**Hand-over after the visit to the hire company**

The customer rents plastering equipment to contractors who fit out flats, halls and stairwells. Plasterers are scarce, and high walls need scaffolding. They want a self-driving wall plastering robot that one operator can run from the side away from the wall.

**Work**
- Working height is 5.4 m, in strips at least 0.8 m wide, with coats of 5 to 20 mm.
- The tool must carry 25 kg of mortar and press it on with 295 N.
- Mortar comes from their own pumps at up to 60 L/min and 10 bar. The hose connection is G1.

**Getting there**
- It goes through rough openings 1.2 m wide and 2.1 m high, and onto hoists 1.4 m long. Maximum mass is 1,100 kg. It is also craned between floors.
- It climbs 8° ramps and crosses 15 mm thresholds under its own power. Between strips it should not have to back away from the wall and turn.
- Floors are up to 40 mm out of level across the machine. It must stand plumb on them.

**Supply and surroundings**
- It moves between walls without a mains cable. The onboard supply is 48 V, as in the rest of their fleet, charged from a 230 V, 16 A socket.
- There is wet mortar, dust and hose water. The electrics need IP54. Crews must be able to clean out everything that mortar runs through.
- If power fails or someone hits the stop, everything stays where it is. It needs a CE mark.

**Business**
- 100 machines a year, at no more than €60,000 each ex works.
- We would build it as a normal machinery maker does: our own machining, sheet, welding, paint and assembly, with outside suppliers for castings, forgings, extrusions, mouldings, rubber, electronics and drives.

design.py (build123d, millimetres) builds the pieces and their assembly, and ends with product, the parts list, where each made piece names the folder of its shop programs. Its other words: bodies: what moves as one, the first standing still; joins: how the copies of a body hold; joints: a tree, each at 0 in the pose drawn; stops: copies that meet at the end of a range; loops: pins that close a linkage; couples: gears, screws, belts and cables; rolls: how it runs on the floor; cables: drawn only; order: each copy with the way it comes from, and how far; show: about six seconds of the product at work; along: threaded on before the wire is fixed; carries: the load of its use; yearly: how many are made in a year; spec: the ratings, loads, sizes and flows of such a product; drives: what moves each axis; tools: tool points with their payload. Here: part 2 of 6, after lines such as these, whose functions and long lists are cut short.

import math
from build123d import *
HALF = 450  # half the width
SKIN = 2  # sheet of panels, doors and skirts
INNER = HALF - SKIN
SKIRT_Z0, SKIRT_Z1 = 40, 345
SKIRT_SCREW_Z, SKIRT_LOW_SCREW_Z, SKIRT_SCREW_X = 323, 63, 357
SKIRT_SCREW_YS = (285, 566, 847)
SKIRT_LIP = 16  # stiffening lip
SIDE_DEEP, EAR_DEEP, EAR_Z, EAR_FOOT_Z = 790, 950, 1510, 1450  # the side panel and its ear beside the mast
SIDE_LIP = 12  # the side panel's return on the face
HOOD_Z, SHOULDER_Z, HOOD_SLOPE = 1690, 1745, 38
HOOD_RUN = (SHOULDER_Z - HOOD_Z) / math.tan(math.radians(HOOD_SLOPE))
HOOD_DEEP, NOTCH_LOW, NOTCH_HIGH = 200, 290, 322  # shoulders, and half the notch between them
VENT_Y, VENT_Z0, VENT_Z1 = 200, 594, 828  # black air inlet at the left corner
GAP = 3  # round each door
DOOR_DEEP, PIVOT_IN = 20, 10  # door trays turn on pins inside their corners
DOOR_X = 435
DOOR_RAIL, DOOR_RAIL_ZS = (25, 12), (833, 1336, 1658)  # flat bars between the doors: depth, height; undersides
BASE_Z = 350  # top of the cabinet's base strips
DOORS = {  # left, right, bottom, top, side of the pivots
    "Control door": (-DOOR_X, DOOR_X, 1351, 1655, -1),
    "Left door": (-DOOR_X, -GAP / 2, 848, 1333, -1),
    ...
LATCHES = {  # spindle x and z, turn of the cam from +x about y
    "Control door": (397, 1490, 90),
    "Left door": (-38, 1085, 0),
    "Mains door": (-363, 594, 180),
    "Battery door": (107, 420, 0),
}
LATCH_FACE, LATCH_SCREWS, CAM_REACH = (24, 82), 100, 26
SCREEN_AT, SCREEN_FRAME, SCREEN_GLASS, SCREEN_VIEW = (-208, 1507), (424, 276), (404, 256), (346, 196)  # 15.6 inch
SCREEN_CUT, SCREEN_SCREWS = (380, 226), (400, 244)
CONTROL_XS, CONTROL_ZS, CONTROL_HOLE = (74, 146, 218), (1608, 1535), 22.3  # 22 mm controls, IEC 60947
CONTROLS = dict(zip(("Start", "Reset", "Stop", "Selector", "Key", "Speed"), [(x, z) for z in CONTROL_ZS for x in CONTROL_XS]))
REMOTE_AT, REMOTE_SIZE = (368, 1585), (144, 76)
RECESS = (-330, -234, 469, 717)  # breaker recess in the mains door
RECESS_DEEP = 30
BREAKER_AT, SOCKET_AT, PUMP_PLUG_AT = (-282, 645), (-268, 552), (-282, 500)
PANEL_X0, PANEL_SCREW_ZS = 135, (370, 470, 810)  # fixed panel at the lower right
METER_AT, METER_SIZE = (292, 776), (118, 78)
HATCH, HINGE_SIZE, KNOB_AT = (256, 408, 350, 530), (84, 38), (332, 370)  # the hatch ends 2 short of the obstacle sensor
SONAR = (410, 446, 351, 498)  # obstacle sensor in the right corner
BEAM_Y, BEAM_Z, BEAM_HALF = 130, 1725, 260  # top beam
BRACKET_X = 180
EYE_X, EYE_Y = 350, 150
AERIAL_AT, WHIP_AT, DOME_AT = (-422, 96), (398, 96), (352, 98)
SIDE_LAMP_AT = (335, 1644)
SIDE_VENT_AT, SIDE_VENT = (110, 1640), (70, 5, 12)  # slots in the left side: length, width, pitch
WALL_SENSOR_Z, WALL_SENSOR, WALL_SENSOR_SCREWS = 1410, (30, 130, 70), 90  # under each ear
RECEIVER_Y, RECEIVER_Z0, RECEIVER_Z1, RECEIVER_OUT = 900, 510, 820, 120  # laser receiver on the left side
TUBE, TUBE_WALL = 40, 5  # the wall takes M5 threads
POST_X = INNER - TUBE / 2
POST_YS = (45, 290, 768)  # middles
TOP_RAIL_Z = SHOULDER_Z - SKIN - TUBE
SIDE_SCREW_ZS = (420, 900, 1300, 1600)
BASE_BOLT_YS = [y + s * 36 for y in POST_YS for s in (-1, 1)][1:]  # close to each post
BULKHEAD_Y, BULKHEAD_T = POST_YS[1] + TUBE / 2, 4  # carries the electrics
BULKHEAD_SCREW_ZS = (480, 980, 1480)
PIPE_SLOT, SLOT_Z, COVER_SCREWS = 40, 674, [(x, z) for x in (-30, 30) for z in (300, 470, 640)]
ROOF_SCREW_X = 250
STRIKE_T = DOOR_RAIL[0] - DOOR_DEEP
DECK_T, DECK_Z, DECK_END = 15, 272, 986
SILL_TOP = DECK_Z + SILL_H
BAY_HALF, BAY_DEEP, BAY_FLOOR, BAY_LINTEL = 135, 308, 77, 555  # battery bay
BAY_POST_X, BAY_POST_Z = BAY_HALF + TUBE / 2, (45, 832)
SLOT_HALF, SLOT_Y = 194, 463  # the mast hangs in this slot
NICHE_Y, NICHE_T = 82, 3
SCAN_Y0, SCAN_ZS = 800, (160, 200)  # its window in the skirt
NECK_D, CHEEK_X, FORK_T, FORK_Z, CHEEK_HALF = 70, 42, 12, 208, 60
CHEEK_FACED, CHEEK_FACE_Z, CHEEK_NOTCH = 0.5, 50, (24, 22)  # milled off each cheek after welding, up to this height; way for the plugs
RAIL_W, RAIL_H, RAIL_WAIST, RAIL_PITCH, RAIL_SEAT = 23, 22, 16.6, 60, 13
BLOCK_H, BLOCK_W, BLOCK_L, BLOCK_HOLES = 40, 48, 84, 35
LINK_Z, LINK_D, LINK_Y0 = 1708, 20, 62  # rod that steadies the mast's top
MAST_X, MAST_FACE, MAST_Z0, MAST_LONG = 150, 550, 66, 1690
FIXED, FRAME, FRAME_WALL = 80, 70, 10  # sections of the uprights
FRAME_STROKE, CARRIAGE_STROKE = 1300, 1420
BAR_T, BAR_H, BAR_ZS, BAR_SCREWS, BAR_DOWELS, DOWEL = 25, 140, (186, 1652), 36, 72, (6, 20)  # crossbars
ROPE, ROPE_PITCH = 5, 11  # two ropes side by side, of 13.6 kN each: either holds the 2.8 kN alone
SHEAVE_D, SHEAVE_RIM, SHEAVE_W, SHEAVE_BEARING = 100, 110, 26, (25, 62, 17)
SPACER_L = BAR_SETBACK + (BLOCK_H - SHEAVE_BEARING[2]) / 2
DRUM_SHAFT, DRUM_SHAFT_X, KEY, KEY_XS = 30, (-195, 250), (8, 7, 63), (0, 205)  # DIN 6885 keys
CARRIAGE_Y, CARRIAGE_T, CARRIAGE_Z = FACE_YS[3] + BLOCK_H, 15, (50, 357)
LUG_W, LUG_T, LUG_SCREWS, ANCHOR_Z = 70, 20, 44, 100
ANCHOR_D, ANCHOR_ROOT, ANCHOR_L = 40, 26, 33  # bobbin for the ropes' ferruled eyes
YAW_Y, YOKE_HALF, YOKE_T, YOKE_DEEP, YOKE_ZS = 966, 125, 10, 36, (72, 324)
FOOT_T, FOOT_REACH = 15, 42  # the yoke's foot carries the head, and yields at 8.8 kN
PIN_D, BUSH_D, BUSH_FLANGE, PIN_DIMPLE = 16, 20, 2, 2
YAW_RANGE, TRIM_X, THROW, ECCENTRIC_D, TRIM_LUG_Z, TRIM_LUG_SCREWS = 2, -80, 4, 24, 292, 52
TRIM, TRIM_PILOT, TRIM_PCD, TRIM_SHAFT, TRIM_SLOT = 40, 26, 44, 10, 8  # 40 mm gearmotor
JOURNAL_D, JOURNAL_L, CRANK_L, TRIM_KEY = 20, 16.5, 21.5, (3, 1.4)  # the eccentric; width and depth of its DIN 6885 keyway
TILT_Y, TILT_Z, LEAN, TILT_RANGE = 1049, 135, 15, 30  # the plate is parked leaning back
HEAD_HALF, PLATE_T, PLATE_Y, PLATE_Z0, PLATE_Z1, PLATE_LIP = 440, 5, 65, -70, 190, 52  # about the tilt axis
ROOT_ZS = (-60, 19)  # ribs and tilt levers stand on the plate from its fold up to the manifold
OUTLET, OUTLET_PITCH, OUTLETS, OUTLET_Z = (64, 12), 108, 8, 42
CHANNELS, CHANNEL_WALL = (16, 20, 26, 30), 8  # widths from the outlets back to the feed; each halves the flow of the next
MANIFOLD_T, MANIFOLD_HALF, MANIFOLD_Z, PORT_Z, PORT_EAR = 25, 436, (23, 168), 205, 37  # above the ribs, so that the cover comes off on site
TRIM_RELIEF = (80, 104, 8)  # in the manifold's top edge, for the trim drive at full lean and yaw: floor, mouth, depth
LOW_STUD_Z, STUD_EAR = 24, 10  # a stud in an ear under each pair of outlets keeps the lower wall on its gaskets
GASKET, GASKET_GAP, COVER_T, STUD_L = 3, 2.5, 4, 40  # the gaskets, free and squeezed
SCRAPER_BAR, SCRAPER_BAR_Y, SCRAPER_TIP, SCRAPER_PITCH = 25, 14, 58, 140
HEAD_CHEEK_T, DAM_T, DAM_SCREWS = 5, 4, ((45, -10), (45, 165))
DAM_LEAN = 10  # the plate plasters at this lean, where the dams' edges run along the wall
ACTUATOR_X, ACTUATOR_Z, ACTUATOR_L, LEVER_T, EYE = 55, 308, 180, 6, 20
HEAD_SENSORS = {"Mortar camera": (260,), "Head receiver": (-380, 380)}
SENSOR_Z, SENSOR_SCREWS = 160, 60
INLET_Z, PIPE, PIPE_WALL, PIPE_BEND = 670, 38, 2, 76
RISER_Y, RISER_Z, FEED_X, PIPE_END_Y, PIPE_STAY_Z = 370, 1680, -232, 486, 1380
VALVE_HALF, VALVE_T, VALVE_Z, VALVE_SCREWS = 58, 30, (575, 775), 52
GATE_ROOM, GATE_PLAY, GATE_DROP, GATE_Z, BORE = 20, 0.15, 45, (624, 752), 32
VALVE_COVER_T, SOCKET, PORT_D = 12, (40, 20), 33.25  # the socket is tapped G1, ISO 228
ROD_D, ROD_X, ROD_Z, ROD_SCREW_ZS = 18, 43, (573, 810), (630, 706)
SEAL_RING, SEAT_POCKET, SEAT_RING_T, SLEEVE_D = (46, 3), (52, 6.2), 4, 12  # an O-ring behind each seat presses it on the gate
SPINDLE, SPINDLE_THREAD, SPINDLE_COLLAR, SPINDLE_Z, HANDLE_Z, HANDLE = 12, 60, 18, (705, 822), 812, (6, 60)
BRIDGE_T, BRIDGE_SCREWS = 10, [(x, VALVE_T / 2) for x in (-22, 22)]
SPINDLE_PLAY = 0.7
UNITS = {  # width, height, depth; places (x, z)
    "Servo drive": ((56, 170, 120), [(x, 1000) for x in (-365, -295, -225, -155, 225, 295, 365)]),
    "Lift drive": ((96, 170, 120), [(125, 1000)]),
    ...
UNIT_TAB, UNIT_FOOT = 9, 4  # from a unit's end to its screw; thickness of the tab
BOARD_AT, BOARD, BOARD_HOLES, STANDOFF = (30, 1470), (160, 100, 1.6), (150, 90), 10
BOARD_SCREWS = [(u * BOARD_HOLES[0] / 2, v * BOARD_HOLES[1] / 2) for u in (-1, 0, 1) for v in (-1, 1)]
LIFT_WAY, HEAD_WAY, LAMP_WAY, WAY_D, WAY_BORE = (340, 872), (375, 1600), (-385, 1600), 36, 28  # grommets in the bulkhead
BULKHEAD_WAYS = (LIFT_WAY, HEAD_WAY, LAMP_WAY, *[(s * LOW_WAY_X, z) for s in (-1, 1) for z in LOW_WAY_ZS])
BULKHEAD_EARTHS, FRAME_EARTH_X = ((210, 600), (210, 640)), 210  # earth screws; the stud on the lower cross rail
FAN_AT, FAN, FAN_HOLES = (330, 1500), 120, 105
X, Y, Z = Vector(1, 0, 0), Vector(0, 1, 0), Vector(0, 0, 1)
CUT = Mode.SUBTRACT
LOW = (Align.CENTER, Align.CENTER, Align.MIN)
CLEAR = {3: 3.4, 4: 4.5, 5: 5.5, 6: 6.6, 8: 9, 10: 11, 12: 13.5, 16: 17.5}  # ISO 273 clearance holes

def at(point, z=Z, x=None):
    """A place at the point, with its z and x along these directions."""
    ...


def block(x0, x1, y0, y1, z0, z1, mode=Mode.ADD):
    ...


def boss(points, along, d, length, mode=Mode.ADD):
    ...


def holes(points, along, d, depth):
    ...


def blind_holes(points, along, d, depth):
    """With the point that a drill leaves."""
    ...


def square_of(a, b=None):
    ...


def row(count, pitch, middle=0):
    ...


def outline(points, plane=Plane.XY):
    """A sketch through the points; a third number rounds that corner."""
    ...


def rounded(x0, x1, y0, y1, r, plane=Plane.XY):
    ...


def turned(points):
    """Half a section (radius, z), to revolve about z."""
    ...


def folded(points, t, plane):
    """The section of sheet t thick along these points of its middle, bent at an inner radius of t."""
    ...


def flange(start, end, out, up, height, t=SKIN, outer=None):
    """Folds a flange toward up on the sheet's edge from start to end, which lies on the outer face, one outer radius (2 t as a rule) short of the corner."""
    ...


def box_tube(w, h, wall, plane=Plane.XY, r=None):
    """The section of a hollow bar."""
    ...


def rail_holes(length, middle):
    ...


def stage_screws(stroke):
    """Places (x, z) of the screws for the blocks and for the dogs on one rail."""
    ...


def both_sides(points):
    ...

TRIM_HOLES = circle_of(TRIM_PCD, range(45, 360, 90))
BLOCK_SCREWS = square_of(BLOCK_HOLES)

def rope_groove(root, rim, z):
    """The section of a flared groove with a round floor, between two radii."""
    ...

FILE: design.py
def make_sheave():
    """The bearing is pressed in from the frame's side, against the shoulder; the seat is N7, as for a turning outer ring."""
    seat, w, groove, rim = SHEAVE_BEARING[1] / 2 - 0.01, SHEAVE_W / 2, (SHEAVE_D - ROPE) / 2, SHEAVE_RIM / 2
    with BuildPart() as sheave:
        revolve(turned([(seat + 0.5, -w), (rim, -w), (rim, w), (seat - 3, w), (seat - 3, SHEAVE_BEARING[2] / 2), (seat, SHEAVE_BEARING[2] / 2), (seat, 0.5 - w)]), Axis.Z)
        for z in row(2, ROPE_PITCH):
            revolve(rope_groove(groove, rim, z), Axis.Z, mode=CUT)
    return sheave.part


def make_sheave_axle():
    """Origin under the head; the end is threaded M20."""
    r, shank = SHEAVE_BEARING[0] / 2 - 0.005, SHEAVE_BEARING[2] + SPACER_L + BAR_T - 2
    with BuildPart() as axle:
        revolve(turned([(0, 4), (15.5, 4), (16, 3.5), (16, 0), (r, 0), (r, 0.5 - shank), (r - 0.5, -shank), (10, -shank), (10, -shank - 22.5), (9, -shank - 23.5), (0, -shank - 23.5)]), Axis.Z)
        blind_holes([(x, 0, 4) for x in row(2, 18)], -Z, 4.2, 6)  # for a pin spanner
    return axle.part


def make_spacer(bore, d, length):
    with BuildPart() as spacer:
        with BuildSketch():
            Circle(d / 2)
            Circle(bore / 2, mode=CUT)
        extrude(amount=length)
    return spacer.part


# ================================================================ carriage and yoke
LUG_ZS = (CARRIAGE_Z[0] + LUG_T / 2, CARRIAGE_Z[1] - LUG_T / 2)
LUG_REACH = YAW_Y - CARRIAGE_Y - CARRIAGE_T
JUNCTION_AT, JUNCTION, JUNCTION_SCREWS, JUNCTION_PLUGS = (164, 184), (156, 40, 30), 172, row(5, 25)
SINK = {6: (11, 6), 8: (14, 8)}  # counterbores: diameter and depth


def make_carriage_plate():
    """Screw heads are sunk: behind it passes the last sheave, and in front sits the junction box."""
    x = MAST_X + FRAME / 2
    rails = [(s * MAST_X + u, CARRIAGE_T, z) for s in (-1, 1) for spots in stage_screws(CARRIAGE_STROKE) for u, z in spots]
    lugs = [(u, 0, z) for z in LUG_ZS for u in row(2, LUG_SCREWS)] + [(u, 0, TRIM_LUG_Z + LUG_T / 2) for u in row(2, TRIM_LUG_SCREWS, TRIM_X)]
    with BuildPart() as plate:
        extrude(rounded(-x, x, *CARRIAGE_Z, 10, Plane.XZ), amount=CARRIAGE_T, dir=Y)
        for spots, way, d in ((rails, -Y, 6), (lugs, Y, 8)):
            holes(spots, way, CLEAR[d], CARRIAGE_T)
            holes(spots, way, *SINK[d])
        holes([(0, 0, ANCHOR_Z)], Y, CLEAR[12], CARRIAGE_T)
        holes([(JUNCTION_AT[0], 0, z) for z in row(2, JUNCTION_SCREWS, JUNCTION_AT[1])], Y, 4, CARRIAGE_T)
    return plate.part


def make_rope_anchor():
    """Takes both ropes' whole pull, 2.8 kN; origin on the carriage plate's back."""
    r = ANCHOR_D / 2
    with BuildPart() as anchor:
        revolve(turned([(6, 0), (r, 0), (r, ANCHOR_L - 1), (r - 1, ANCHOR_L), (6, ANCHOR_L)]), Axis.Z)
        for z in row(2, ROPE_PITCH, BLOCK_H / 2):
            revolve(rope_groove(ANCHOR_ROOT / 2, r, z), Axis.Z, mode=CUT)
    return anchor.part


def make_yaw_lug():
    """Origin on the yaw axis."""
    with BuildPart() as lug:
        extrude(outline([(-LUG_W / 2, -LUG_REACH), (LUG_W / 2, -LUG_REACH), (LUG_W / 2, YOKE_DEEP / 2, 15), (-LUG_W / 2, YOKE_DEEP / 2, 15)]), amount=LUG_T)
        holes([(0, 0, 0)], Z, PIN_D, LUG_T)
        holes([(0, 0, LUG_T / 2)], Y, 5, YOKE_DEEP / 2)
        holes([(x, -LUG_REACH, LUG_T / 2) for x in row(2, LUG_SCREWS)], Y, 8, 26)
    return lug.part


def make_trim_lug():
    """The trim gearmotor hangs under it, and the eccentric's bush sits in the same bore; origin on the motor's axis."""
    x = LUG_W / 2 + 4
    with BuildPart() as lug:
        extrude(outline([(-x, -LUG_REACH), (x, -LUG_REACH), (x, TRIM / 2 + 1, 5), (-x, TRIM / 2 + 1, 5)]), amount=LUG_T)
        holes([(0, 0, 0)], Z, TRIM_PILOT, LUG_T)
        holes(TRIM_HOLES, Z, 4, LUG_T)
        holes([(x, -LUG_REACH, LUG_T / 2) for x in row(2, TRIM_LUG_SCREWS)], Y, 8, 26)
    return lug.part


def make_eccentric():
    """Origin on the motor's axis. The journal runs in the lug's bush, which takes the side load off the motor; the crank runs in the yoke's slot."""
    r, high = JOURNAL_D / 2 - 0.02, JOURNAL_L + CRANK_L
    with BuildPart() as eccentric:
        revolve(turned([(0, 0), (r - 0.5, 0), (r, 0.5), (r, JOURNAL_L - 0.25), (r + 0.25, JOURNAL_L), (0, JOURNAL_L)]), Axis.Z)
        boss([(THROW, 0, JOURNAL_L)], Z, ECCENTRIC_D - 0.1, CRANK_L)
        holes([(0, 0, 0)], Z, TRIM_SHAFT, high)
        block(0, TRIM_SHAFT / 2 + TRIM_KEY[1], -TRIM_KEY[0] / 2, TRIM_KEY[0] / 2, 0, high, CUT)
        holes([(0, 0, JOURNAL_L + 5.5)], X, 5, ECCENTRIC_D)
    return eccentric.part


def make_yoke_foot():
    """Origin on the yaw axis."""
    right = [(YOKE_HALF, -YOKE_DEEP / 2), (YOKE_HALF, YOKE_DEEP / 2), (40, FOOT_REACH, 30)]
    with BuildPart() as plate:
        extrude(outline(right + [(-p[0], *p[1:]) for p in right[::-1]]), amount=FOOT_T, dir=Z)
        holes([(0, 0, 0)], Z, BUSH_D, FOOT_T)
    return plate.part


def make_yoke_top():
    """Origin on the yaw axis."""
    with BuildPart() as plate:
        extrude(rounded(-YOKE_HALF, YOKE_HALF, -YOKE_DEEP / 2, YOKE_DEEP / 2, 0), amount=YOKE_T)
        holes([(0, 0, 0)], Z, BUSH_D, YOKE_T)
        with BuildSketch():
            with Locations((TRIM_X + THROW - 1, 0)):
                SlotCenterToCenter(TRIM_SLOT, ECCENTRIC_D)
        extrude(amount=YOKE_T, mode=CUT)
    return plate.part


def make_yoke_cheek():
    """Origin on the tilt axis."""
    y0, y1, z0, z1 = YAW_Y - YOKE_DEEP / 2 - TILT_Y, YAW_Y + YOKE_DEEP / 2 - TILT_Y, YOKE_ZS[0] - 8 - TILT_Z, YOKE_ZS[1] + YOKE_T + 6 - TILT_Z
    with BuildPart() as cheek:
        extrude(outline([(y0, z0), (y1, z0), (22, -18, 14), (22, 18, 14), (y1, 62, 15), (y1, z1), (y0, z1)], Plane.YZ), amount=YOKE_T / 2, both=True)
        holes([(-YOKE_T / 2, 0, 0)], X, BUSH_D, YOKE_T)
    return cheek.part


def make_clevis_lug():
    """Origin on the actuator's upper pin."""
    top = YOKE_ZS[1] - ACTUATOR_Z
    with BuildPart() as lug:
        extrude(outline([(-14, top), (-10, -10, 6), (10, -10, 6), (14, top)], Plane.YZ), amount=LEVER_T / 2, both=True)
        holes([(-LEVER_T / 2, 0, 0)], X, 6.2, LEVER_T)
    return lug.part


def make_pivot_pin(grip):
    """Slides through the lug or rib, where it is grip long, into the bush; a set screw in its dimple holds it. Origin under the head."""
    r, long = PIN_D / 2 - 0.015, grip + BUSH_FLANGE + YOKE_T
    with BuildPart() as pin:
        revolve(turned([(0, 3), (10.5, 3), (11, 2.5), (11, 0), (r, 0), (r, 1 - long), (r - 1, -long), (0, -long)]), Axis.Z)
        blind_holes([(PIN_D / 2, 0, -grip / 2)], -X, 5.2, PIN_DIMPLE - 0.42)  # the screw's tip seats in the point
    return pin.part


# ================================================================ head; origins on the tilt axis, the plate upright
PLATE_BACK = PLATE_Y - PLATE_T
ROD_EYE = Vector(0, YAW_Y - TILT_Y, ACTUATOR_Z - ACTUATOR_L - TILT_Z).rotate(Axis.X, -LEAN)
SCRAPER_XS, SCRAPER_Y, SCRAPER_Z = row(7, SCRAPER_PITCH), SCRAPER_BAR_Y + SCRAPER_BAR / 2, PLATE_Z0 - SCRAPER_BAR
MANIFOLD_FRONT = PLATE_BACK - GASKET_GAP
COVER_Y = MANIFOLD_FRONT - MANIFOLD_T - GASKET_GAP - COVER_T
FEED_L = 60
LOW_STUD_XS = row(OUTLETS // 2, 2 * OUTLET_PITCH)
STUDS = [  # places (x, z) of the studs that hold the manifold
    (0, 50), *both_sides([(216, 40), (424, 40), (60, 68), (366, 66), (280, 92)]), (225, 122), (130, 122), (32, 141), (-20, 159), (-150, 159),
    *[(x, PORT_Z + v) for x in row(2, 54, FEED_X) for v in (-40, 23)], *[(x, LOW_STUD_Z) for x in LOW_STUD_XS],
]


def make_forming_plate():
    """Mortar leaves the flat outlets, and the lower edge presses it to the wall; the ear closes the manifold's feed."""
    t, y = PLATE_T, PLATE_Y - PLATE_T / 2
    (x0, x1), top = row(2, 2 * PORT_EAR, FEED_X), PORT_Z + PORT_EAR
    with BuildPart() as plate:
        extrude(folded([(y, PLATE_Z1), (y, PLATE_Z0 + t / 2), (PLATE_Y - PLATE_LIP - 6, PLATE_Z0 + t / 2)], t, Plane.YZ), amount=HEAD_HALF, both=True)
        extrude(outline([(x0, PLATE_Z1), (x1, PLATE_Z1), (x1, top, 10), (x0, top, 10)], Plane.XZ.offset(-PLATE_BACK)), amount=t, dir=Y)
        with BuildSketch(Plane.XZ.offset(-PLATE_Y)):
            with Locations(*[(x, OUTLET_Z) for x in row(OUTLETS, OUTLET_PITCH)]):
                SlotOverall(*OUTLET)
        extrude(amount=t, mode=CUT)
        holes([(u, PLATE_BACK, SENSOR_Z) for xs in HEAD_SENSORS.values() for x in xs for u in row(2, SENSOR_SCREWS, x)], Y, 3, t)
    return plate.part


def manifold_outline():
    (z0, z1), (x0, x1), top = MANIFOLD_Z, row(2, 2 * PORT_EAR, FEED_X), PORT_Z + PORT_EAR
    end = [(MANIFOLD_HALF, z0, 6), (MANIFOLD_HALF, 64, 10), (362, 96, 20)]
    floor, mouth, deep = TRIM_RELIEF
    relief = [(TRIM_X + u / 2, z, 10) for u, z in ((mouth, z1), (floor, z1 - deep), (-floor, z1 - deep), (-mouth, z1))]
    middle = [(245, 132, 20), (60, 132, 10), (40, z1, 10), *relief, (x1, z1, 4), (x1, top, 10), (x0, top, 10), (x0, 124, 10)]
    low = LOW_STUD_Z - STUD_EAR
    ears = [(x + u * STUD_EAR, z, STUD_EAR) for x in LOW_STUD_XS for u, z in ((-2, z0), (-1, low), (1, low), (2, z0))]
    return outline(end + middle + [(-p[0], *p[1:]) for p in end[::-1]] + ears, Plane.XZ)


def mortar_channels():
    """The feed is halved three times, so that the way to each outlet is equally long and equally wide, and no end is dead."""
    with BuildSketch(Plane.XZ) as tree:
        z = OUTLET_Z
        for level, (wide, above) in enumerate(zip(CHANNELS, CHANNELS[1:])):
            span, rise = OUTLET_PITCH * 2**level, (wide + above) / 2 + CHANNEL_WALL
            forks = row(OUTLETS // 2 ** (level + 1), 2 * span)
            with Locations(*[(x, z) for x in forks]):
                SlotOverall(span + (wide if level else OUTLET[0]), wide)
            with Locations(*[(x, z + rise / 2) for x in forks]):
                Rectangle(above, rise)
            z += rise
        with Locations((FEED_X / 2, z)):
            SlotCenterToCenter(-FEED_X, CHANNELS[-1])
        with Locations((FEED_X, (z + PORT_Z) / 2)):
            SlotCenterToCenter(PORT_Z - z, CHANNELS[-1], rotation=90)
    return tree.sketch


def make_manifold(t=MANIFOLD_T, stud_hole=7):
    """Its channels go right through, so that they can be scraped out with the cover off; both gaskets have its shape. Origin on its front face."""
    with BuildPart() as manifold:
        extrude(manifold_outline(), amount=t, dir=-Y)
        extrude(mortar_channels(), amount=t, dir=-Y, mode=CUT)
        holes([(x, 0, z) for x, z in STUDS], -Y, stud_hole, t)
    return manifold.part


def make_manifold_gasket():
    return make_manifold(GASKET, 8)


def make_manifold_cover():
    """Origin on its back face."""
    with BuildPart() as cover:
        extrude(manifold_outline(), amount=COVER_T, dir=Y)
        holes([(x, 0, z) for x, z in STUDS], Y, 7, COVER_T)
        holes([(FEED_X, 0, PORT_Z)], Y, BORE, COVER_T)
    return cover.part


def make_head_cheek():
    """Stiffens the plate's end and carries a rubber dam."""
    with BuildPart() as cheek:
        extrude(outline([(PLATE_Y, PLATE_Z0, 2 * PLATE_T), (PLATE_Y, PLATE_Z1), (30, PLATE_Z1, 8), (30, PLATE_Z0, 8)], Plane.YZ), amount=HEAD_CHEEK_T / 2, both=True)
        holes([(-HEAD_CHEEK_T / 2, y, z) for y, z in DAM_SCREWS], X, 5, HEAD_CHEEK_T)
    return cheek.part


def make_side_dam():
    """Keeps the roll of mortar between plate and wall; its edge runs 2 behind the finished coat."""
    edge = lambda z: (PLATE_Y - 2 + (z - PLATE_Z0) * math.tan(math.radians(DAM_LEAN)), z, 4)
    with BuildPart() as dam:
        extrude(outline([(32, -50, 4), edge(-50), edge(PLATE_Z1), (32, PLATE_Z1, 4)], Plane.YZ), amount=DAM_T / 2, both=True)
        holes([(-DAM_T / 2, y, z) for y, z in DAM_SCREWS], X, CLEAR[5], DAM_T)
    return dam.part


def make_head_rib():
    with BuildPart() as rib:
        extrude(outline([*[(PLATE_BACK, v) for v in ROOT_ZS], (-20, ROOT_ZS[1], 12), (-20, -16, 12)], Plane.YZ), amount=YOKE_T / 2, both=True)
        holes([(-YOKE_T / 2, 0, 0)], X, PIN_D, YOKE_T)
        holes([(0, 0, 0)], -Y, 5, 20)
    return rib.part


def make_tilt_lever():
    y, z = ROD_EYE.Y, ROD_EYE.Z
    with BuildPart() as lever:
        extrude(outline([*[(PLATE_BACK, v) for v in ROOT_ZS], (y - 11, z + 10, 8), (y - 11, z - 10, 8)], Plane.YZ), amount=LEVER_T / 2, both=True)
        holes([(-LEVER_T / 2, y, z)], X, 6.2, LEVER_T)
    return lever.part


def make_scraper_bar():
    with BuildPart() as bar:
        Box(2 * HEAD_HALF, SCRAPER_BAR, SCRAPER_BAR, align=LOW)
        holes([(x, 0, 0) for x in SCRAPER_XS], Z, 6, 19)
    return bar.part


def make_scraper():
    """Spring strip that smooths the pressed coat; slots set it to a straightedge. Origin on the row of screws."""
    with BuildPart() as scraper:
        extrude(rounded(-HEAD_HALF, HEAD_HALF, -14, SCRAPER_TIP - SCRAPER_Y, 2), amount=1)
        with BuildSketch():
            with Locations(*[(x, 0) for x in SCRAPER_XS]):
                SlotCenterToCenter(6, CLEAR[6], rotation=90)
        extrude(amount=1, mode=CUT)
    return scraper.part


def make_clamp_bar():
    with BuildPart() as bar:
        Box(2 * HEAD_HALF, SCRAPER_BAR, 5, align=LOW)
        holes([(x, 0, 0) for x in SCRAPER_XS], Z, CLEAR[6], 5)
    return bar.part


def make_feed_elbow():
    """Mitred to the manifold's cover, so that it takes the hose level while the head is parked."""
    with BuildPart() as elbow:
        with BuildSketch(Plane.XY.offset(FEED_L)):
            Circle(PIPE / 2)
            Circle(PIPE / 2 - PIPE_WALL, mode=CUT)
        extrude(amount=-FEED_L - PIPE)
        split(bisect_by=Plane.XY.rotated((LEAN, 0, 0)))
    return elbow.part


# ================================================================ mortar inlet; origins on the inlet's axis
PIPE_SOCKET, PIPE_SEAL = 12, 2.4  # the seal as squeezed
PIPE_Y0 = NICHE_Y - PIPE_SOCKET + PIPE_SEAL


def make_standpipe():
    run, rise = RISER_Y - PIPE_Y0, RISER_Z - INLET_Z
    with BuildPart() as pipe:
        with BuildLine() as path:
            FilletPolyline((0, 0, 0), (0, run, 0), (0, run, rise), (FEED_X, run, rise), (FEED_X, PIPE_END_Y - PIPE_Y0, rise), radius=PIPE_BEND)
        with BuildSketch(Plane.XZ):
            Circle(PIPE / 2)
            Circle(PIPE / 2 - PIPE_WALL, mode=CUT)
        sweep(path=path.line)
    return pipe.part


def make_pipe_flange():
    with BuildPart() as plate:
        extrude(rounded(-36, 36, -36, 36, 8, Plane.XZ), amount=6, dir=Y)
        holes([(0, 0, 0)], Y, PIPE + 0.4, 6)
        holes([(u, 0, v) for u, v in square_of(VALVE_SCREWS)], Y, CLEAR[6], 6)
    return plate.part


def make_pipe_stay():
    """Cradles the riser and is screwed to the bulkhead; origin on the riser's axis."""
    back = BULKHEAD_Y + BULKHEAD_T - RISER_Y
    with BuildPart() as stay:
        extrude(outline([(-34, back), (34, back), (26, -6), (-26, -6)]), amount=6, both=True)
        holes([(0, 0, -6)], Z, PIPE + 0.2, 12)
        holes([(x, back, 0) for x in row(2, 40)], Y, 5, 16)
    return stay.part


ROD_SCREWS = [(x, z - INLET_Z) for x in (-ROD_X, ROD_X) for z in ROD_SCREW_ZS]
VALVE_Z0, VALVE_Z1 = (z - INLET_Z for z in VALVE_Z)
GATE_T = GATE_ROOM - 2 * GATE_PLAY


def make_valve_block():
    """Its face, on y = 0, holds the seat on the robot's side of the gate."""
    with BuildPart() as body:
        block(-VALVE_HALF, VALVE_HALF, 0, VALVE_T, VALVE_Z0, VALVE_Z1)
        holes([(0, 0, 0)], Y, BORE, VALVE_T)
        holes([(0, VALVE_T, 0)], -Y, PIPE + 0.4, PIPE_SOCKET)
        holes([(0, 0, 0)], Y, *SEAT_POCKET)
        holes([(u, VALVE_T, v) for u, v in square_of(VALVE_SCREWS)], -Y, 6, 21)
        holes([(x, 0, z) for x, z in ROD_SCREWS], Y, CLEAR[6], VALVE_T)
        holes([(x, VALVE_T, z) for x, z in ROD_SCREWS], -Y, 11, 11)
        holes([(x, y, VALVE_Z1) for x, y in BRIDGE_SCREWS], -Z, 6, 16)
    return body.part


def make_valve_cover():
    """Stands still, with the hose's socket and the seat on the pump's side; origin on its inner face. The windows show the gate and let spills out."""
    t = VALVE_COVER_T
    with BuildPart() as cover:
        extrude(rounded(-VALVE_HALF, VALVE_HALF, VALVE_Z0, VALVE_Z1, 4, Plane.XZ), amount=t, dir=-Y)
        holes([(0, 0, 0)], -Y, BORE, t)
        holes([(0, 0, 0)], -Y, *SEAT_POCKET)
        holes([(x, 0, z) for x, z in ROD_SCREWS], -Y, CLEAR[6], t)
        extrude(rounded(-20, 20, 68, 88, 6, Plane.XZ), amount=t, dir=-Y, mode=CUT)
        extrude(rounded(-22, 22, -83, -60, 6, Plane.XZ), amount=t, dir=-Y, mode=CUT)
    return cover.part


def make_valve_seat():
    return make_spacer(BORE, SEAT_POCKET[0] - 0.2, SEAT_RING_T)


def make_valve_gate():
    """Lowered, its blank part shuts both seats. It runs between the rods' spacers, and its ears end the travel there."""
    wide, ear, (z0, z1) = ROD_X - SLEEVE_D / 2 - 0.3, ROD_X + SLEEVE_D / 2, (z - INLET_Z for z in GATE_Z)
    low, high = ROD_SCREW_ZS[0] + SLEEVE_D / 2 + GATE_DROP - INLET_Z, ROD_SCREW_ZS[1] - SLEEVE_D / 2 - INLET_Z
    right = [(wide, z0, 4), (wide, low), (ear, low), (ear, high), (wide, high), (wide, z1, 4)]
    with BuildPart() as gate:
        extrude(outline(right + [(-p[0], *p[1:]) for p in right[::-1]], Plane.XZ), amount=GATE_T / 2, both=True)
        holes([(0, -GATE_T / 2, 0)], Y, BORE, GATE_T)
        holes([(0, 0, z1)], -Z, SPINDLE + 1, GATE_DROP + 6)
    return gate.part


def make_valve_spindle():
    """Threaded M12; its neck turns in the bridge. 26 turns with 30 N on the handle shut the valve at 10 bar. Heights from the inlet's axis."""
    r, collar, (z0, z1) = SPINDLE / 2, SPINDLE_COLLAR / 2, (z - INLET_Z for z in SPINDLE_Z)
    low, high = VALVE_Z1 - SPINDLE_PLAY, VALVE_Z1 + BRIDGE_T
    with BuildPart() as spindle:
        revolve(turned([(0, z0), (r - 1, z0), (r, z0 + 1), (r, low - 6), (collar, low - 6), (collar, low), (r, low), (r, high), (collar, high), (collar, z1 - 1), (collar - 1, z1), (0, z1)]), Axis.Z)
        holes([(0, -collar, HANDLE_Z - INLET_Z)], Y, HANDLE[0], SPINDLE_COLLAR)
    return spindle.part


def make_valve_bridge():
    """Its fork slides round the spindle's neck; origin on the block's upper front edge."""
    y = -GATE_ROOM / 2
    with BuildPart() as bridge:
        extrude(rounded(-32, 32, y - SPINDLE_COLLAR / 2, VALVE_T - 2, 4), amount=BRIDGE_T)
        with BuildSketch():
            with Locations((0, y - 10)):
                SlotCenterToCenter(20, SPINDLE + 0.4, rotation=90)
        extrude(amount=BRIDGE_T, mode=CUT)
        holes(BRIDGE_SCREWS, Z, CLEAR[6], BRIDGE_T)
    return bridge.part


def make_valve_rod():
    r, long = ROD_D / 2, ROD_Z[1] - ROD_Z[0]
    with BuildPart() as rod:
        revolve(turned([(0, 0), (r - 1, 0), (r, 1), (r, long - 1), (r - 1, long), (0, long)]), Axis.Z)
        holes([(0, r, z - ROD_Z[0]) for z in ROD_SCREW_ZS], -Y, 6, 13.5)
    return rod.part


# ================================================================ cabinet frame
def pivot_x(door):
    x0, x1, _, _, side = DOORS[door]
    return x1 - PIVOT_IN if side > 0 else x0 + PIVOT_IN


RAIL_PINS = [(pivot_x("Left door"), pivot_x("Right door"), pivot_x("Mains door")), (pivot_x("Left door"), pivot_x("Right door")), (pivot_x("Control door"),)]
GUARD_SCREW_ZS = (VENT_Z0 + 20, VENT_Z1 - 20)
PANEL_POST_ZS, SONAR_SCREW_ZS = (560, 810), (SONAR[2] + 16, SONAR[3] - 16)
EYE_BLOCK_X0, BRACKET_SCREW_XS, BEAM_SCREW_XS, GUIDE_SCREW_X = 322, (372, 394), (200, 240), 30
HOOD_SCREW_Y = 180
WALL_SENSOR_ZS = row(2, WALL_SENSOR_SCREWS, WALL_SENSOR_Z)
FOOT_Z = SILL_TOP + 12  # top of the receiver post's foot


def make_base_strip():
    with BuildPart() as strip:
        block(-TUBE / 2, TUBE / 2, POST_YS[0] - TUBE / 2, BASE_BOLT_YS[-1] + 12, 0, BASE_Z - SILL_TOP)
        holes([(0, y, 0) for y in BASE_BOLT_YS], Z, CLEAR[8], BASE_Z - SILL_TOP)
    return strip.part


def make_post(side_zs=(), face_zs=(), back_zs=()):
    """Tapped through both sides for the side panels, in front for the lower panel, behind for the bulkhead or a wall sensor."""
    with BuildPart() as post:
        extrude(box_tube(TUBE, TUBE, TUBE_WALL), amount=TOP_RAIL_Z - BASE_Z)
        holes([(-TUBE / 2, 0, z - BASE_Z) for z in (*SIDE_SCREW_ZS, *side_zs)], X, 5, TUBE)
        for zs, way in ((face_zs, Y), (back_zs, -Y)):
            if zs:
                holes([Z * (z - BASE_Z) - way * TUBE / 2 for z in zs], way, 5, TUBE_WALL)
    return post.part


def make_top_rail():
    """Mitred to the hood's slope."""
    y0 = POST_YS[0] - TUBE / 2
    with BuildPart() as rail:
        extrude(box_tube(TUBE, TUBE, TUBE_WALL, Plane.XZ.offset(-y0)), amount=EAR_DEEP - 5 - y0, dir=Y)
        extrude(outline([(y0, -TUBE / 2), (y0 + TUBE / math.tan(math.radians(HOOD_SLOPE)), TUBE / 2), (y0, TUBE / 2)], Plane.YZ), amount=TUBE, both=True, mode=CUT)
        holes([(0, HOOD_SCREW_Y, TUBE / 2)], -Z, 5, TUBE_WALL)
    return rail.part


def make_cross_rail():
    with BuildPart() as rail:
        extrude(box_tube(TUBE, TUBE, TUBE_WALL, Plane.YZ), amount=INNER - TUBE, both=True)
        holes([(x, 0, TUBE / 2) for x in row(2, 2 * ROOF_SCREW_X)], -Z, 5, TUBE_WALL)
    return rail.part


def make_door_rail(level):
    with BuildPart() as rail:
        block(-DOOR_X - 2, DOOR_X + 2, 0, DOOR_RAIL[0], 0, DOOR_RAIL[1])
        holes([(x, PIVOT_IN, 0) for x in RAIL_PINS[level]], Z, 6, DOOR_RAIL[1])
    return rail.part


def make_door_sill():
    """Carries the mains door's lower pivot."""
    with BuildPart() as sill:
        block(-INNER + TUBE, -BAY_HALF - TUBE - 1, SKIN, SKIN + TUBE, 0, BASE_Z - SILL_TOP)
        holes([(pivot_x("Mains door"), PIVOT_IN, 0)], Z, 6, BASE_Z - SILL_TOP)
    return sill.part


def make_mullion():
    with BuildPart() as mullion:
        block(-25, 60, 0, STRIKE_T, 0, DOOR_RAIL_ZS[1] - DOOR_RAIL_ZS[0] - DOOR_RAIL[1])
        holes([(35, 0, 240)], Y, 5, STRIKE_T)  # door magnet
    return mullion.part


def make_eye_block(front):
    """Takes a lifting eye; the front ones also take the top beam's brackets. Origin on the eye's axis."""
    with BuildPart() as lug:
        block(EYE_BLOCK_X0 - EYE_X, INNER - TUBE - EYE_X, -TUBE / 2, TUBE / 2, -TUBE, 0)
        holes([(0, 0, 0)], -Z, 16, TUBE)
        if front:
            holes([(x - EYE_X, -TUBE / 2, -TUBE / 2) for x in BRACKET_SCREW_XS], Y, 8, TUBE)
    return lug.part


def make_top_beam():
    with BuildPart() as beam:
        Box(2 * BEAM_HALF, TUBE, TUBE)
        holes([(s * x, -TUBE / 2, 0) for s in (-1, 1) for x in (*BEAM_SCREW_XS, GUIDE_SCREW_X)], Y, 8, 16)
    return beam.part


def make_beam_bracket():
    """Turned over, it serves the other side; heights from the floor."""
    top, under = BEAM_Z + TUBE, SHOULDER_Z - SKIN - 1
    with BuildPart() as bracket:
        extrude(outline([(BRACKET_X, HOOD_Z + 2), (INNER - TUBE - 2, HOOD_Z + 2), (INNER - TUBE - 2, under), (NOTCH_HIGH - 3, under), (NOTCH_HIGH - 20, top), (BRACKET_X, top)], Plane.XZ), amount=4, both=True)
        holes([(x, -4, TOP_RAIL_Z + TUBE / 2) for x in BRACKET_SCREW_XS] + [(x, -4, BEAM_Z + TUBE / 2) for x in BEAM_SCREW_XS], Y, CLEAR[8], 8)
    return bracket.part


def make_link_guide():
    """Hangs on the top beam and holds the link rod's bush; origin on the rod's axis, on the beam's face."""
    under, top = BEAM_Z - LINK_Z, BEAM_Z + TUBE - LINK_Z
    with BuildPart() as guide:
        extrude(outline([(-25, -16), (70, -16), (70, under), (0, under), (0, top), (-25, top)], Plane.YZ), amount=44, both=True)
        holes([(0, -25, 0)], Y, LINK_D + 3, 95)
        holes([(x, -25, under + TUBE / 2) for x in row(2, 2 * GUIDE_SCREW_X)], Y, CLEAR[8], 25)
    return guide.part


def make_receiver_post():
    with BuildPart() as post:
        block(-15, 15, -15, 15, 0, RECEIVER_Z1 - FOOT_Z)
        holes([(-15, 0, z - FOOT_Z) for z in row(2, 50, RECEIVER_Z1 - 45)], X, 5, 12)
    return post.part


def make_receiver_foot():
    with BuildPart() as foot:
        extrude(rounded(-TUBE / 2, TUBE / 2, -54, 54, 5), amount=FOOT_Z - SILL_TOP)
        holes([(0, y, 0) for y in row(2, 80)], Z, CLEAR[8], FOOT_Z - SILL_TOP)
    return foot.part


# ================================================================ panels; heights from the floor
BEND = 2 * SKIN  # outer radius of a fold
SIDE_SCREWS = [(y, z) for y in POST_YS for z in SIDE_SCREW_ZS]

def make_side_panel(side):
    """Origin under its outer front edge. The left one is cut back for the black corner."""
    top, lip_z1 = SHOULDER_Z - BEND, DOOR_RAIL_ZS[2] + DOOR_RAIL[1]
    slope = math.tan(math.radians(HOOD_SLOPE))
    back = [(BEND, HOOD_Z + BEND * slope), ((top - HOOD_Z) / slope, top), (EAR_DEEP, top, 12), (EAR_DEEP, EAR_Z, 20), (SIDE_DEEP, EAR_FOOT_Z, 20), (SIDE_DEEP, SKIRT_Z1 + 1)]
    edge = DOOR_RAIL[0]
    front = [(BEND, SKIRT_Z1 + 1)] if side > 0 else [(edge, SKIRT_Z1 + 1), (edge, VENT_Z0 - 22), (edge + 22, VENT_Z0), (VENT_Y, VENT_Z0), (VENT_Y, VENT_Z1), (BEND, VENT_Z1)]
    inward = X * -side
    with BuildPart() as panel:
        extrude(outline(front + back, Plane.YZ), amount=SKIN, dir=inward)
        flange((0, BEND, SONAR[3] + 4 if side > 0 else DOOR_RAIL_ZS[0]), (0, BEND, lip_z1), -Y, inward, SIDE_LIP)
        flange((0, HOOD_DEEP + 2, top), (0, EAR_DEEP - 14, top), Z, inward, TUBE + SKIN)
        holes([(0, y, z) for y, z in SIDE_SCREWS], inward, CLEAR[5], SKIN)
        if side < 0:
            holes([(0, *SIDE_LAMP_AT)], inward, CONTROL_HOLE, SKIN)
            with BuildSketch(Plane.YZ):
                with Locations(*[(SIDE_VENT_AT[0], z) for z in row(5, SIDE_VENT[2], SIDE_VENT_AT[1])]):
                    SlotOverall(*SIDE_VENT[:2])
            extrude(amount=SKIN, mode=CUT)
    return panel.part


def make_corner_guard():
    """Black corner at the lower left: stop for the mains door, and air inlet."""
    y = DOOR_RAIL[0] - SKIN
    with BuildPart() as guard:
        block(0, SKIN, y + BEND, VENT_Y - 1, VENT_Z0 + 1, VENT_Z1 - 1)
        flange((0, y + BEND, VENT_Z0 + 1), (0, y + BEND, VENT_Z1 - 1), -Y, X, BEND + 1)
        block(BEND + 1, 72, y, y + SKIN, BASE_Z + 2, VENT_Z1 - 1)
        holes([(0, POST_YS[0], z) for z in GUARD_SCREW_ZS], X, CLEAR[5], SKIN)
        with BuildSketch(Plane.YZ):
            with Locations(*[(132, z) for z in row(12, 16, (VENT_Z0 + VENT_Z1) / 2)]):
                SlotOverall(100, 5)
        extrude(amount=SKIN, mode=CUT)
    return guard.part


def make_hood():
    """The strip above the control door, folded back into two shoulders."""
    mid, slope = SKIN / 2, math.radians(HOOD_SLOPE)
    knee = HOOD_Z - mid * math.tan(math.pi / 4 - slope / 2)
    top = SHOULDER_Z - mid
    ramp = Plane((0, 0, HOOD_Z), x_dir=X, z_dir=(0, -math.sin(slope), math.cos(slope)))
    long = HOOD_RUN / math.cos(slope)
    with BuildPart() as hood:
        extrude(folded([(mid, DOOR_RAIL_ZS[2] + DOOR_RAIL[1] + 0.5), (mid, knee), (mid + (top - knee) / math.tan(slope), top), (HOOD_DEEP, top)], SKIN, Plane.YZ), amount=INNER - 0.5, both=True)
        block(-NOTCH_LOW, NOTCH_LOW, -1, HOOD_DEEP, HOOD_Z - 3, SHOULDER_Z, CUT)
        extrude(outline([(-NOTCH_LOW, 20), (NOTCH_LOW, 20), (NOTCH_HIGH, long - 20), (-NOTCH_HIGH, long - 20)], ramp), amount=4, both=True, mode=CUT)
        extrude(rounded(-NOTCH_HIGH, NOTCH_HIGH, long - 20, 2 * HOOD_DEEP, 0, ramp), amount=HOOD_DEEP, both=True, mode=CUT)
        down = lambda spots: [(x, y, SHOULDER_Z) for x, y in spots]
        holes(down([(s * EYE_X, EYE_Y) for s in (-1, 1)]), -Z, CLEAR[16], SKIN)
        holes(down([(s * POST_X, HOOD_SCREW_Y) for s in (-1, 1)]), -Z, CLEAR[5], SKIN)
        holes(down([AERIAL_STUD, WHIP_AT, DOME_AT]), -Z, 12.5, SKIN)
    return hood.part


AERIAL_STUD, AERIAL_WAY = (-392, AERIAL_AT[1]), 12


def make_roof():
    with BuildPart() as roof:
        extrude(rounded(TUBE + 2 - INNER, INNER - TUBE - 2, 5, BULKHEAD_Y + BULKHEAD_T, 3), amount=SKIN)
        holes([(x, y, 0) for x in row(2, 2 * ROOF_SCREW_X) for y in POST_YS[:2]], Z, CLEAR[5], SKIN)
        holes([AERIAL_STUD, WHIP_AT, DOME_AT], Z, AERIAL_WAY, SKIN)
    return roof.part


def unit_screws(name):
    (_, high, _), places = UNITS[name]
    return [(x, v) for x, z in places for v in row(2, high + 2 * UNIT_TAB, z)]


def make_bulkhead():
    """Backplate of the electrics, and wall against the mortar from deck to roof; the slot passes the pipe."""
    x, sill, slot, low, top = INNER - 2, INNER - TUBE - 6, PIPE_SLOT / 2, DECK_Z + 1, HOOD_Z - SKIN - 1
    right = [(slot, SLOT_Z), (slot, low), (sill, low), (sill, BASE_Z + 1), (x, BASE_Z + 1), (x, top)]
    spots = lambda points: [(u, 0, v) for u, v in points]
    with BuildPart() as plate:
        extrude(outline(right + [(-u, v) for u, v in right[::-1]], Plane.XZ), amount=BULKHEAD_T, dir=Y)
        holes([(0, 0, SLOT_Z)], Y, PIPE_SLOT, BULKHEAD_T)
        holes(spots(BULKHEAD_EARTHS), Y, 5, BULKHEAD_T)
        holes(spots([(s * POST_X, z) for s in (-1, 1) for z in BULKHEAD_SCREW_ZS] + [(x, PIPE_STAY_Z) for x in row(2, 40)]), Y, CLEAR[5], BULKHEAD_T)
        holes(spots([p for name in UNITS for p in unit_screws(name)] + COVER_SCREWS), Y, 4, BULKHEAD_T)
        holes(spots([(FAN_AT[0] + u, FAN_AT[1] + v) for u, v in square_of(FAN_HOLES)]), Y, 4, BULKHEAD_T)
        holes(spots([(BOARD_AT[0] + u, BOARD_AT[1] + v) for u, v in BOARD_SCREWS]), Y, 3, BULKHEAD_T)
        holes(spots(BULKHEAD_WAYS), Y, WAY_D, BULKHEAD_T)
        with BuildSketch(Plane.XZ):
            with Locations(*[(FAN_AT[0], z) for z in row(9, 10, FAN_AT[1])]):
                SlotOverall(88, 6)
        extrude(amount=-BULKHEAD_T, mode=CUT)
    return plate.part


def make_slot_cover():
    """Closes the bulkhead's slot under the pipe."""
    with BuildPart() as cover:
        extrude(rounded(-PIPE_SLOT, PIPE_SLOT, DECK_Z + 1, INLET_Z, 3, Plane.XZ), amount=SKIN, dir=-Y)
        holes([(0, 0, INLET_Z)], -Y, PIPE_SLOT, SKIN)
        holes([(x, 0, z) for x, z in COVER_SCREWS], -Y, CLEAR[4], SKIN)
    return cover.part


FRONT_SKIRT_SCREWS = [(s * x, z) for s in (-1, 1) for x, z in ((SKIRT_SCREW_X, SKIRT_SCREW_Z), (BAY_POST_X, SKIRT_SCREW_Z), (BAY_POST_X, SKIRT_LOW_SCREW_Z))]


def make_front_skirt():
    z0 = SKIRT_Z0 + BEND
    with BuildPart() as skirt:
        extrude(outline([(-HALF, z0), (HALF, z0), (HALF, SKIRT_Z1), (BAY_HALF, SKIRT_Z1), (BAY_HALF, BAY_FLOOR), (-BAY_HALF, BAY_FLOOR), (-BAY_HALF, SKIRT_Z1), (-HALF, SKIRT_Z1)], Plane.XZ), amount=SKIN, dir=Y)
        flange((3 - HALF, 0, z0), (HALF - 3, 0, z0), -Z, Y, SKIRT_LIP)
        holes([(x, 0, z) for x, z in FRONT_SKIRT_SCREWS], Y, CLEAR[5], SKIN)
    return skirt.part


def make_side_skirt(side):
    """Wraps the deck's corner on the wall side; the scanner looks out under the wrap and through the window."""
    z0, end, inward, (low, high) = SKIRT_Z0 + BEND, DECK_END + SKIN - BEND, X * -side, SCAN_ZS
    window = [(end, low, 6), (SCAN_Y0, low, 8), (SCAN_Y0, high, 8), (end, high)]
    with BuildPart() as skirt:
        extrude(outline([(SKIN + 0.5, z0), (end, z0), *window, (end, SKIRT_Z1), (SKIN + 0.5, SKIRT_Z1)], Plane.YZ), amount=SKIN, dir=inward)
        flange((0, SKIRT_LIP + 2, z0), (0, end - 1, z0), -Z, inward, SKIRT_LIP)
        flange((0, end, high + 1), (0, end, DECK_Z), Y, inward, HALF - SLOT_HALF - 2)
        holes([(0, y, SKIRT_SCREW_Z) for y in SKIRT_SCREW_YS], inward, CLEAR[5], SKIN)
    return skirt.part


HINGE_X = (HATCH[0] + HATCH[1]) / 2
HINGE_Z = HATCH[3] + 1
METER_SCREWS = [(x, METER_AT[1]) for x in row(2, METER_SIZE[0] - 14, METER_AT[0])]


def make_lower_panel():
    x1, z0, z1, notch = DOOR_X + 2, SKIRT_Z1 + 2, DOOR_RAIL_ZS[0] - GAP, HATCH[3] + 2
    with BuildPart() as panel:
        extrude(outline([(PANEL_X0, z0), (HATCH[0] - 2, z0), (HATCH[0] - 2, notch), (HATCH[1] + 2, notch), (HATCH[1] + 2, SONAR[3] + 4), (x1, SONAR[3] + 4), (x1, z1), (PANEL_X0, z1)], Plane.XZ), amount=SKIN, dir=Y)
        holes([(BAY_POST_X, 0, z) for z in PANEL_SCREW_ZS] + [(POST_X, 0, z) for z in PANEL_POST_ZS], Y, CLEAR[5], SKIN)
        holes([(x, 0, z) for x, z in METER_SCREWS] + [(x, 0, HINGE_Z + 12) for x in row(3, 30, HINGE_X)], Y, CLEAR[4], SKIN)
        extrude(rounded(METER_AT[0] - 44, METER_AT[0] + 44, METER_AT[1] - 30, METER_AT[1] + 30, 2, Plane.XZ), amount=SKIN, dir=Y, mode=CUT)
    return panel.part


def make_hatch():
    """Flap over the mains inlet; origin on its hinge line."""
    x0, x1, z0, z1 = HATCH
    with BuildPart() as hatch:
        extrude(rounded(x0 - HINGE_X, x1 - HINGE_X, z0 - HINGE_Z, z1 - HINGE_Z, 2, Plane.XZ), amount=SKIN, dir=Y)
        holes([(x, 0, -12) for x in row(3, 30)] + [(KNOB_AT[0] - HINGE_X, 0, KNOB_AT[1] - HINGE_Z)], Y, CLEAR[4], SKIN)
    return hatch.part


INLET_AT, INLET_Y, INLET_T, INLET_SCREWS = (278, 450), 28, 5, [(-9.5, 12), (9.5, -12)]  # mains inlet behind the hatch, in a D-size cut-out
EARTH_XS, EARTH_Z, DOOR_EARTH = (310, 330, 350), 420, (-215, 420)  # earth screws for inlet, door and bulkhead; the door's stud
HATCH_MAGNET_AT = (362, 370)


def make_inlet_plate():
    """Welded on the right front sill; origin on the inlet's axis."""
    (x, z), low = INLET_AT, SILL_TOP - INLET_AT[1]
    with BuildPart() as plate:
        extrude(outline([(-24, low), (100, low), (100, 30, 8), (-24, 30, 8)], Plane.XZ), amount=INLET_T, dir=Y)
        holes([(0, 0, 0)], Y, 24, INLET_T)
        holes([(u, 0, v) for u, v in INLET_SCREWS], Y, 3, INLET_T)
        holes([(u - x, 0, EARTH_Z - z) for u in EARTH_XS], Y, 5, INLET_T)
        holes([(HATCH_MAGNET_AT[0] - x, 0, HATCH_MAGNET_AT[1] - z)], Y, 5, INLET_T)
    return plate.part


# ================================================================ doors; origins in the middle of the face
def door_middle(door):
    x0, x1, z0, z1, _ = DOORS[door]
    return Vector((x0 + x1) / 2, 0, (z0 + z1) / 2)


def make_door(door):
    """A folded tray with its pivot holes and the cut-out for its latch."""
    x0, x1, z0, z1, _ = DOORS[door]
    middle = door_middle(door)
    x, z = (x1 - x0) / 2 - BEND, (z1 - z0) / 2 - BEND
    with BuildPart() as tray:
        block(-x, x, 0, SKIN, -z, z)
        for s in (-1, 1):
            flange((s * x, 0, 0.5 - z), (s * x, 0, z - 0.5), X * s, Y, DOOR_DEEP)
            flange((0.5 - x, 0, s * z), (x - 0.5, 0, s * z), Z * s, Y, DOOR_DEEP)
            holes([(pivot_x(door) - middle.X, PIVOT_IN, s * (z + BEND))], Z * -s, 6.2, SKIN)
        if door in LATCHES:
            u, v, (w, h) = LATCHES[door][0] - middle.X, LATCHES[door][1] - middle.Z, LATCH_FACE
            extrude(rounded(u - w / 2 - 0.3, u + w / 2 + 0.3, v - h / 2 - 0.3, v + h / 2 + 0.3, 5, Plane.XZ), amount=SKIN, dir=Y, mode=CUT)
            holes([(u, 0, s) for s in row(2, LATCH_SCREWS, v)], Y, CLEAR[4], SKIN)
    return tray.part


HOLDER_SCREWS = [(x, REMOTE_AT[1] + 16) for x in row(2, 60, REMOTE_AT[0])]


def make_control_door():
    middle, (u, v), (w, h) = door_middle("Control door"), SCREEN_AT, SCREEN_CUT
    spots = lambda points: [Vector(x, 0, z) - middle for x, z in points]
    with BuildPart() as door:
        add(make_door("Control door"))
        block(u - w / 2, u + w / 2, 0, SKIN, v - h / 2 - middle.Z, v + h / 2 - middle.Z, CUT)
        holes(spots([(u + a, v + b) for a, b in square_of(*SCREEN_SCREWS)]), Y, CLEAR[4], SKIN)
        holes(spots(CONTROLS.values()), Y, CONTROL_HOLE, SKIN)
        for x, z in (CONTROLS[name] for name in ("Start", "Reset", "Selector", "Key")):
            block(x - 1.6, x + 1.6, 0, SKIN, z - middle.Z, z + 12.95 - middle.Z, CUT)  # notch against turning
        holes(spots(HOLDER_SCREWS), Y, CLEAR[4], SKIN)
    return door.part


def make_mains_door():
    middle, (x0, x1, z0, z1) = door_middle("Mains door"), RECESS
    with BuildPart() as door:
        add(make_door("Mains door"))
        extrude(rounded(x0 - middle.X, x1 - middle.X, z0 - middle.Z, z1 - middle.Z, 3, Plane.XZ), amount=SKIN, dir=Y, mode=CUT)
    return door.part


def make_right_door():
    """With the left door open, a finger hooks into the notch in its free edge"""
    x0, x1 = DOORS["Right door"][:2]
    with BuildPart() as door:
        add(make_door("Right door"))
        extrude(rounded(BEND + SKIN, DOOR_DEEP + 10, -40, 40, 5, Plane.YZ.offset((x0 - x1) / 2)), amount=SKIN, mode=CUT)
    return door.part


RECESS_MIDDLE = Vector((RECESS[0] + RECESS[1]) / 2, RECESS_DEEP, (RECESS[2] + RECESS[3]) / 2)
BREAKER_SCREWS = [(BREAKER_AT[0], z) for z in row(2, 114, BREAKER_AT[1])]
GLAND_ATS = [(BREAKER_AT[0], z) for z in row(2, 32, BREAKER_AT[1])]  # M16 glands grip both mains leads behind the breaker
PUMP_PLUG_SCREWS = [(x, PUMP_PLUG_AT[1]) for x in row(2, 70, PUMP_PLUG_AT[0])]


def make_recess_pan():
    """Welded behind the mains door's window; origin in the middle of its floor."""
    x, z = (RECESS[1] - RECESS[0]) / 2 - 1, (RECESS[3] - RECESS[2]) / 2 - 1
    spots = lambda points: [Vector(u, RECESS_DEEP, v) - RECESS_MIDDLE for u, v in points]
    with BuildPart() as pan:
        block(-x, x, 0, SKIN, -z, z)
        for s in (-1, 1):
            flange((s * x, SKIN, 0.5 - z), (s * x, SKIN, z - 0.5), X * s, -Y, RECESS_DEEP)
            flange((0.5 - x, SKIN, s * z), (x - 0.5, SKIN, s * z), Z * s, -Y, RECESS_DEEP)
        holes(spots(BREAKER_SCREWS + PUMP_PLUG_SCREWS), Y, CLEAR[4], SKIN)
        holes(spots([SOCKET_AT]), Y, CONTROL_HOLE, SKIN)
        holes(spots(GLAND_ATS), Y, 16.5, SKIN)
        holes(spots([PUMP_PLUG_AT]), Y, 26, SKIN)
    return pan.part


def make_remote_holder():
    """A hook of sheet in which the remote stands; origin on the door's face, under the remote."""
    t = 1.5
    with BuildPart() as holder:
        extrude(folded([(-t / 2, 52), (-t / 2, -t / 2), (-36, -t / 2), (-36, 20)], t, Plane.YZ), amount=40, both=True)
        holes([(x - REMOTE_AT[0], 0, z - REMOTE_SEAT) for x, z in HOLDER_SCREWS], -Y, CLEAR[4], t)
    return holder.part


REMOTE_SEAT = REMOTE_AT[1] - 24


def make_io_board():
    with BuildPart() as board:
        with BuildSketch():
            Rectangle(*BOARD[:2])
            with Locations(*BOARD_SCREWS):
                Circle(1.6, mode=CUT)
        extrude(amount=BOARD[2])
    return board.part


# ================================================================ standard parts
CAP_HEAD = {3: (5.5, 2.5), 4: (7, 3), 5: (8.5, 4), 6: (10, 5), 8: (13, 6), 10: (16, 8), 12: (18, 10)}  # head and key sizes
BUTTON_HEAD = {3: (5.7, 1.65, 2), 4: (7.6, 2.2, 2.5), 5: (9.5, 2.75, 3)}


def hexagon(flats, z=0):
    with BuildSketch() as sketch:
        RegularPolygon(flats / 2, 6, major_radius=False)
    return Plane.XY.offset(z) * sketch.sketch


def make_cap_screw(d, length):
    head, key = CAP_HEAD[d]
    with BuildPart() as screw:
        revolve(turned([(0, d), (head / 2, d), (head / 2, 0), (d / 2, 0), (d / 2, 0.6 - length), (d / 2 - 0.6, -length), (0, -length)]), Axis.Z)
        extrude(hexagon(key, d), amount=-0.55 * d, mode=CUT)
    return screw.part


def make_button_screw(d, length):
    head, high, key = BUTTON_HEAD[d]
    with BuildPart() as screw:
        revolve(turned([(0, high), (head * 0.22, high), (head * 0.44, high * 0.45), (head / 2, 0.4), (head / 2, 0), (d / 2, 0), (d / 2, -length), (0, -length)]), Axis.Z)
        extrude(hexagon(key, high), amount=-0.6 * high, mode=CUT)
    return screw.part


def make_set_screw(d, length):
    with BuildPart() as screw:
        revolve(turned([(0, 0), (d / 2, 0), (d / 2, 0.6 - length), (d / 2 - 0.6, -length), (0, -length)]), Axis.Z)
        extrude(hexagon(d / 2), amount=-2, mode=CUT)
    return screw.part


def make_nut(d, flats, high):
    with BuildPart() as nut:
        extrude(hexagon(flats), amount=high)
        holes([(0, 0, 0)], Z, d, high)
    return nut.part


def make_pin(d, length):
    with BuildPart() as pin:
        Cylinder(d / 2, length, align=LOW)
        chamfer(pin.edges().filter_by(GeomType.CIRCLE), 0.5)
    return pin.part


def make_key():
    with BuildPart() as key:
        with BuildSketch(Plane.YZ):
            SlotOverall(KEY[2], KEY[0], rotation=90)
        extrude(amount=KEY[1])
    return key.part


CLEVIS_GRIP = EYE + 1 + 2 * LEVER_T


def make_clevis_pin():
    end = -CLEVIS_GRIP - 0.6
    with BuildPart() as pin:
        revolve(turned([(0, 2), (5, 2), (5, 0), (3, 0), (3, end), (2.5, end), (2.5, end - 0.75), (3, end - 0.75), (3, end - 2.5), (2.5, end - 3), (0, end - 3)]), Axis.Z)
    return pin.part


def make_clip():
    with BuildPart() as clip:
        Cylinder(5.5, 0.7, align=LOW)
        holes([(0, 0, 0)], Z, 5, 0.7)
        block(0, 6, -2.05, 2.05, 0, 0.7, CUT)
    return clip.part


def make_flanged_bush():
    with BuildPart() as bush:
        revolve(turned([(PIN_D / 2 + 0.01, -YOKE_T), (BUSH_D / 2 + 0.02, -YOKE_T), (BUSH_D / 2 + 0.02, 0), (12, 0), (12, BUSH_FLANGE - 0.1), (PIN_D / 2 + 0.01, BUSH_FLANGE - 0.1)]), Axis.Z)
    return bush.part


def make_o_ring():
    with BuildPart() as ring:
        Torus(sum(SEAL_RING) / 2, SEAL_RING[1] / 2)
    return ring.part


def make_eye_bolt():
    """DIN 580, M16."""
    d, long, collar, seat, outer, inner, high = 16, 27, 35, 12, 63, 35, 62
    with BuildPart() as eye:
        revolve(turned([(0, -long), (d / 2, -long), (d / 2, 0), (collar / 2, 0), (collar / 2, seat / 2), (collar / 3, seat), (0, seat)]), Axis.Z)
        with Locations(at((0, 0, high - outer / 2 + 0.5), Y)):
            Torus((outer + inner) / 4, (outer - inner) / 4)
    return eye.part


def make_bumper():
    with BuildPart() as bumper:
        revolve(turned([(0, 0), (5, 0), (4.2, -3), (0, -3)]), Axis.Z)
    return bumper.part


def make_standoff():
    with BuildPart() as standoff:
        extrude(hexagon(5.5), amount=STANDOFF)
        boss([(0, 0, 0)], -Z, 3, 5)
        holes([(0, 0, STANDOFF)], -Z, 3, 7)
    return standoff.part


# ================================================================ bought drives and guides
def rail_section(play):
    w, n, h = RAIL_W / 2 + play, RAIL_WAIST / 2 + play, RAIL_H + play
    right = [(w, -play), (w, 10), (n, 12.8), (n, 15), (w, 17.6), (w, h)]
    return outline(right + [(-y, z) for y, z in right[::-1]], Plane.YZ)


def make_rail(length):
    spots = rail_holes(length + 2, 0)
    with BuildPart() as rail:
        extrude(rail_section(0), amount=length / 2, both=True)
        holes([(x, 0, 0) for x in spots], Z, 7, RAIL_SEAT)
        holes([(x, 0, RAIL_SEAT) for x in spots], Z, 11, RAIL_H)
    return rail.part


def make_rail_block():
    with BuildPart() as carriage:
        block(-29, 29, -BLOCK_W / 2, BLOCK_W / 2, 5.5, BLOCK_H)
        block(-BLOCK_L / 2, BLOCK_L / 2, 0.7 - BLOCK_W / 2, BLOCK_W / 2 - 0.7, 5.5, BLOCK_H - 2)  # end caps with wipers
        extrude(rail_section(0.08), amount=BLOCK_L, both=True, mode=CUT)
        holes([(u, v, BLOCK_H) for u, v in BLOCK_SCREWS], -Z, 6, 8)
    return carriage.part


SPINDLE_D, DRIVE_FLANGE, DRIVE_FACE = 104, 8, CHEEK_X + FORK_T - CHEEK_FACED + 0.03  # its flanges slip over the fork with 0.06 of play
DRIVE_PLUGS = ((82, 0, 50), (-80, 0, 46))
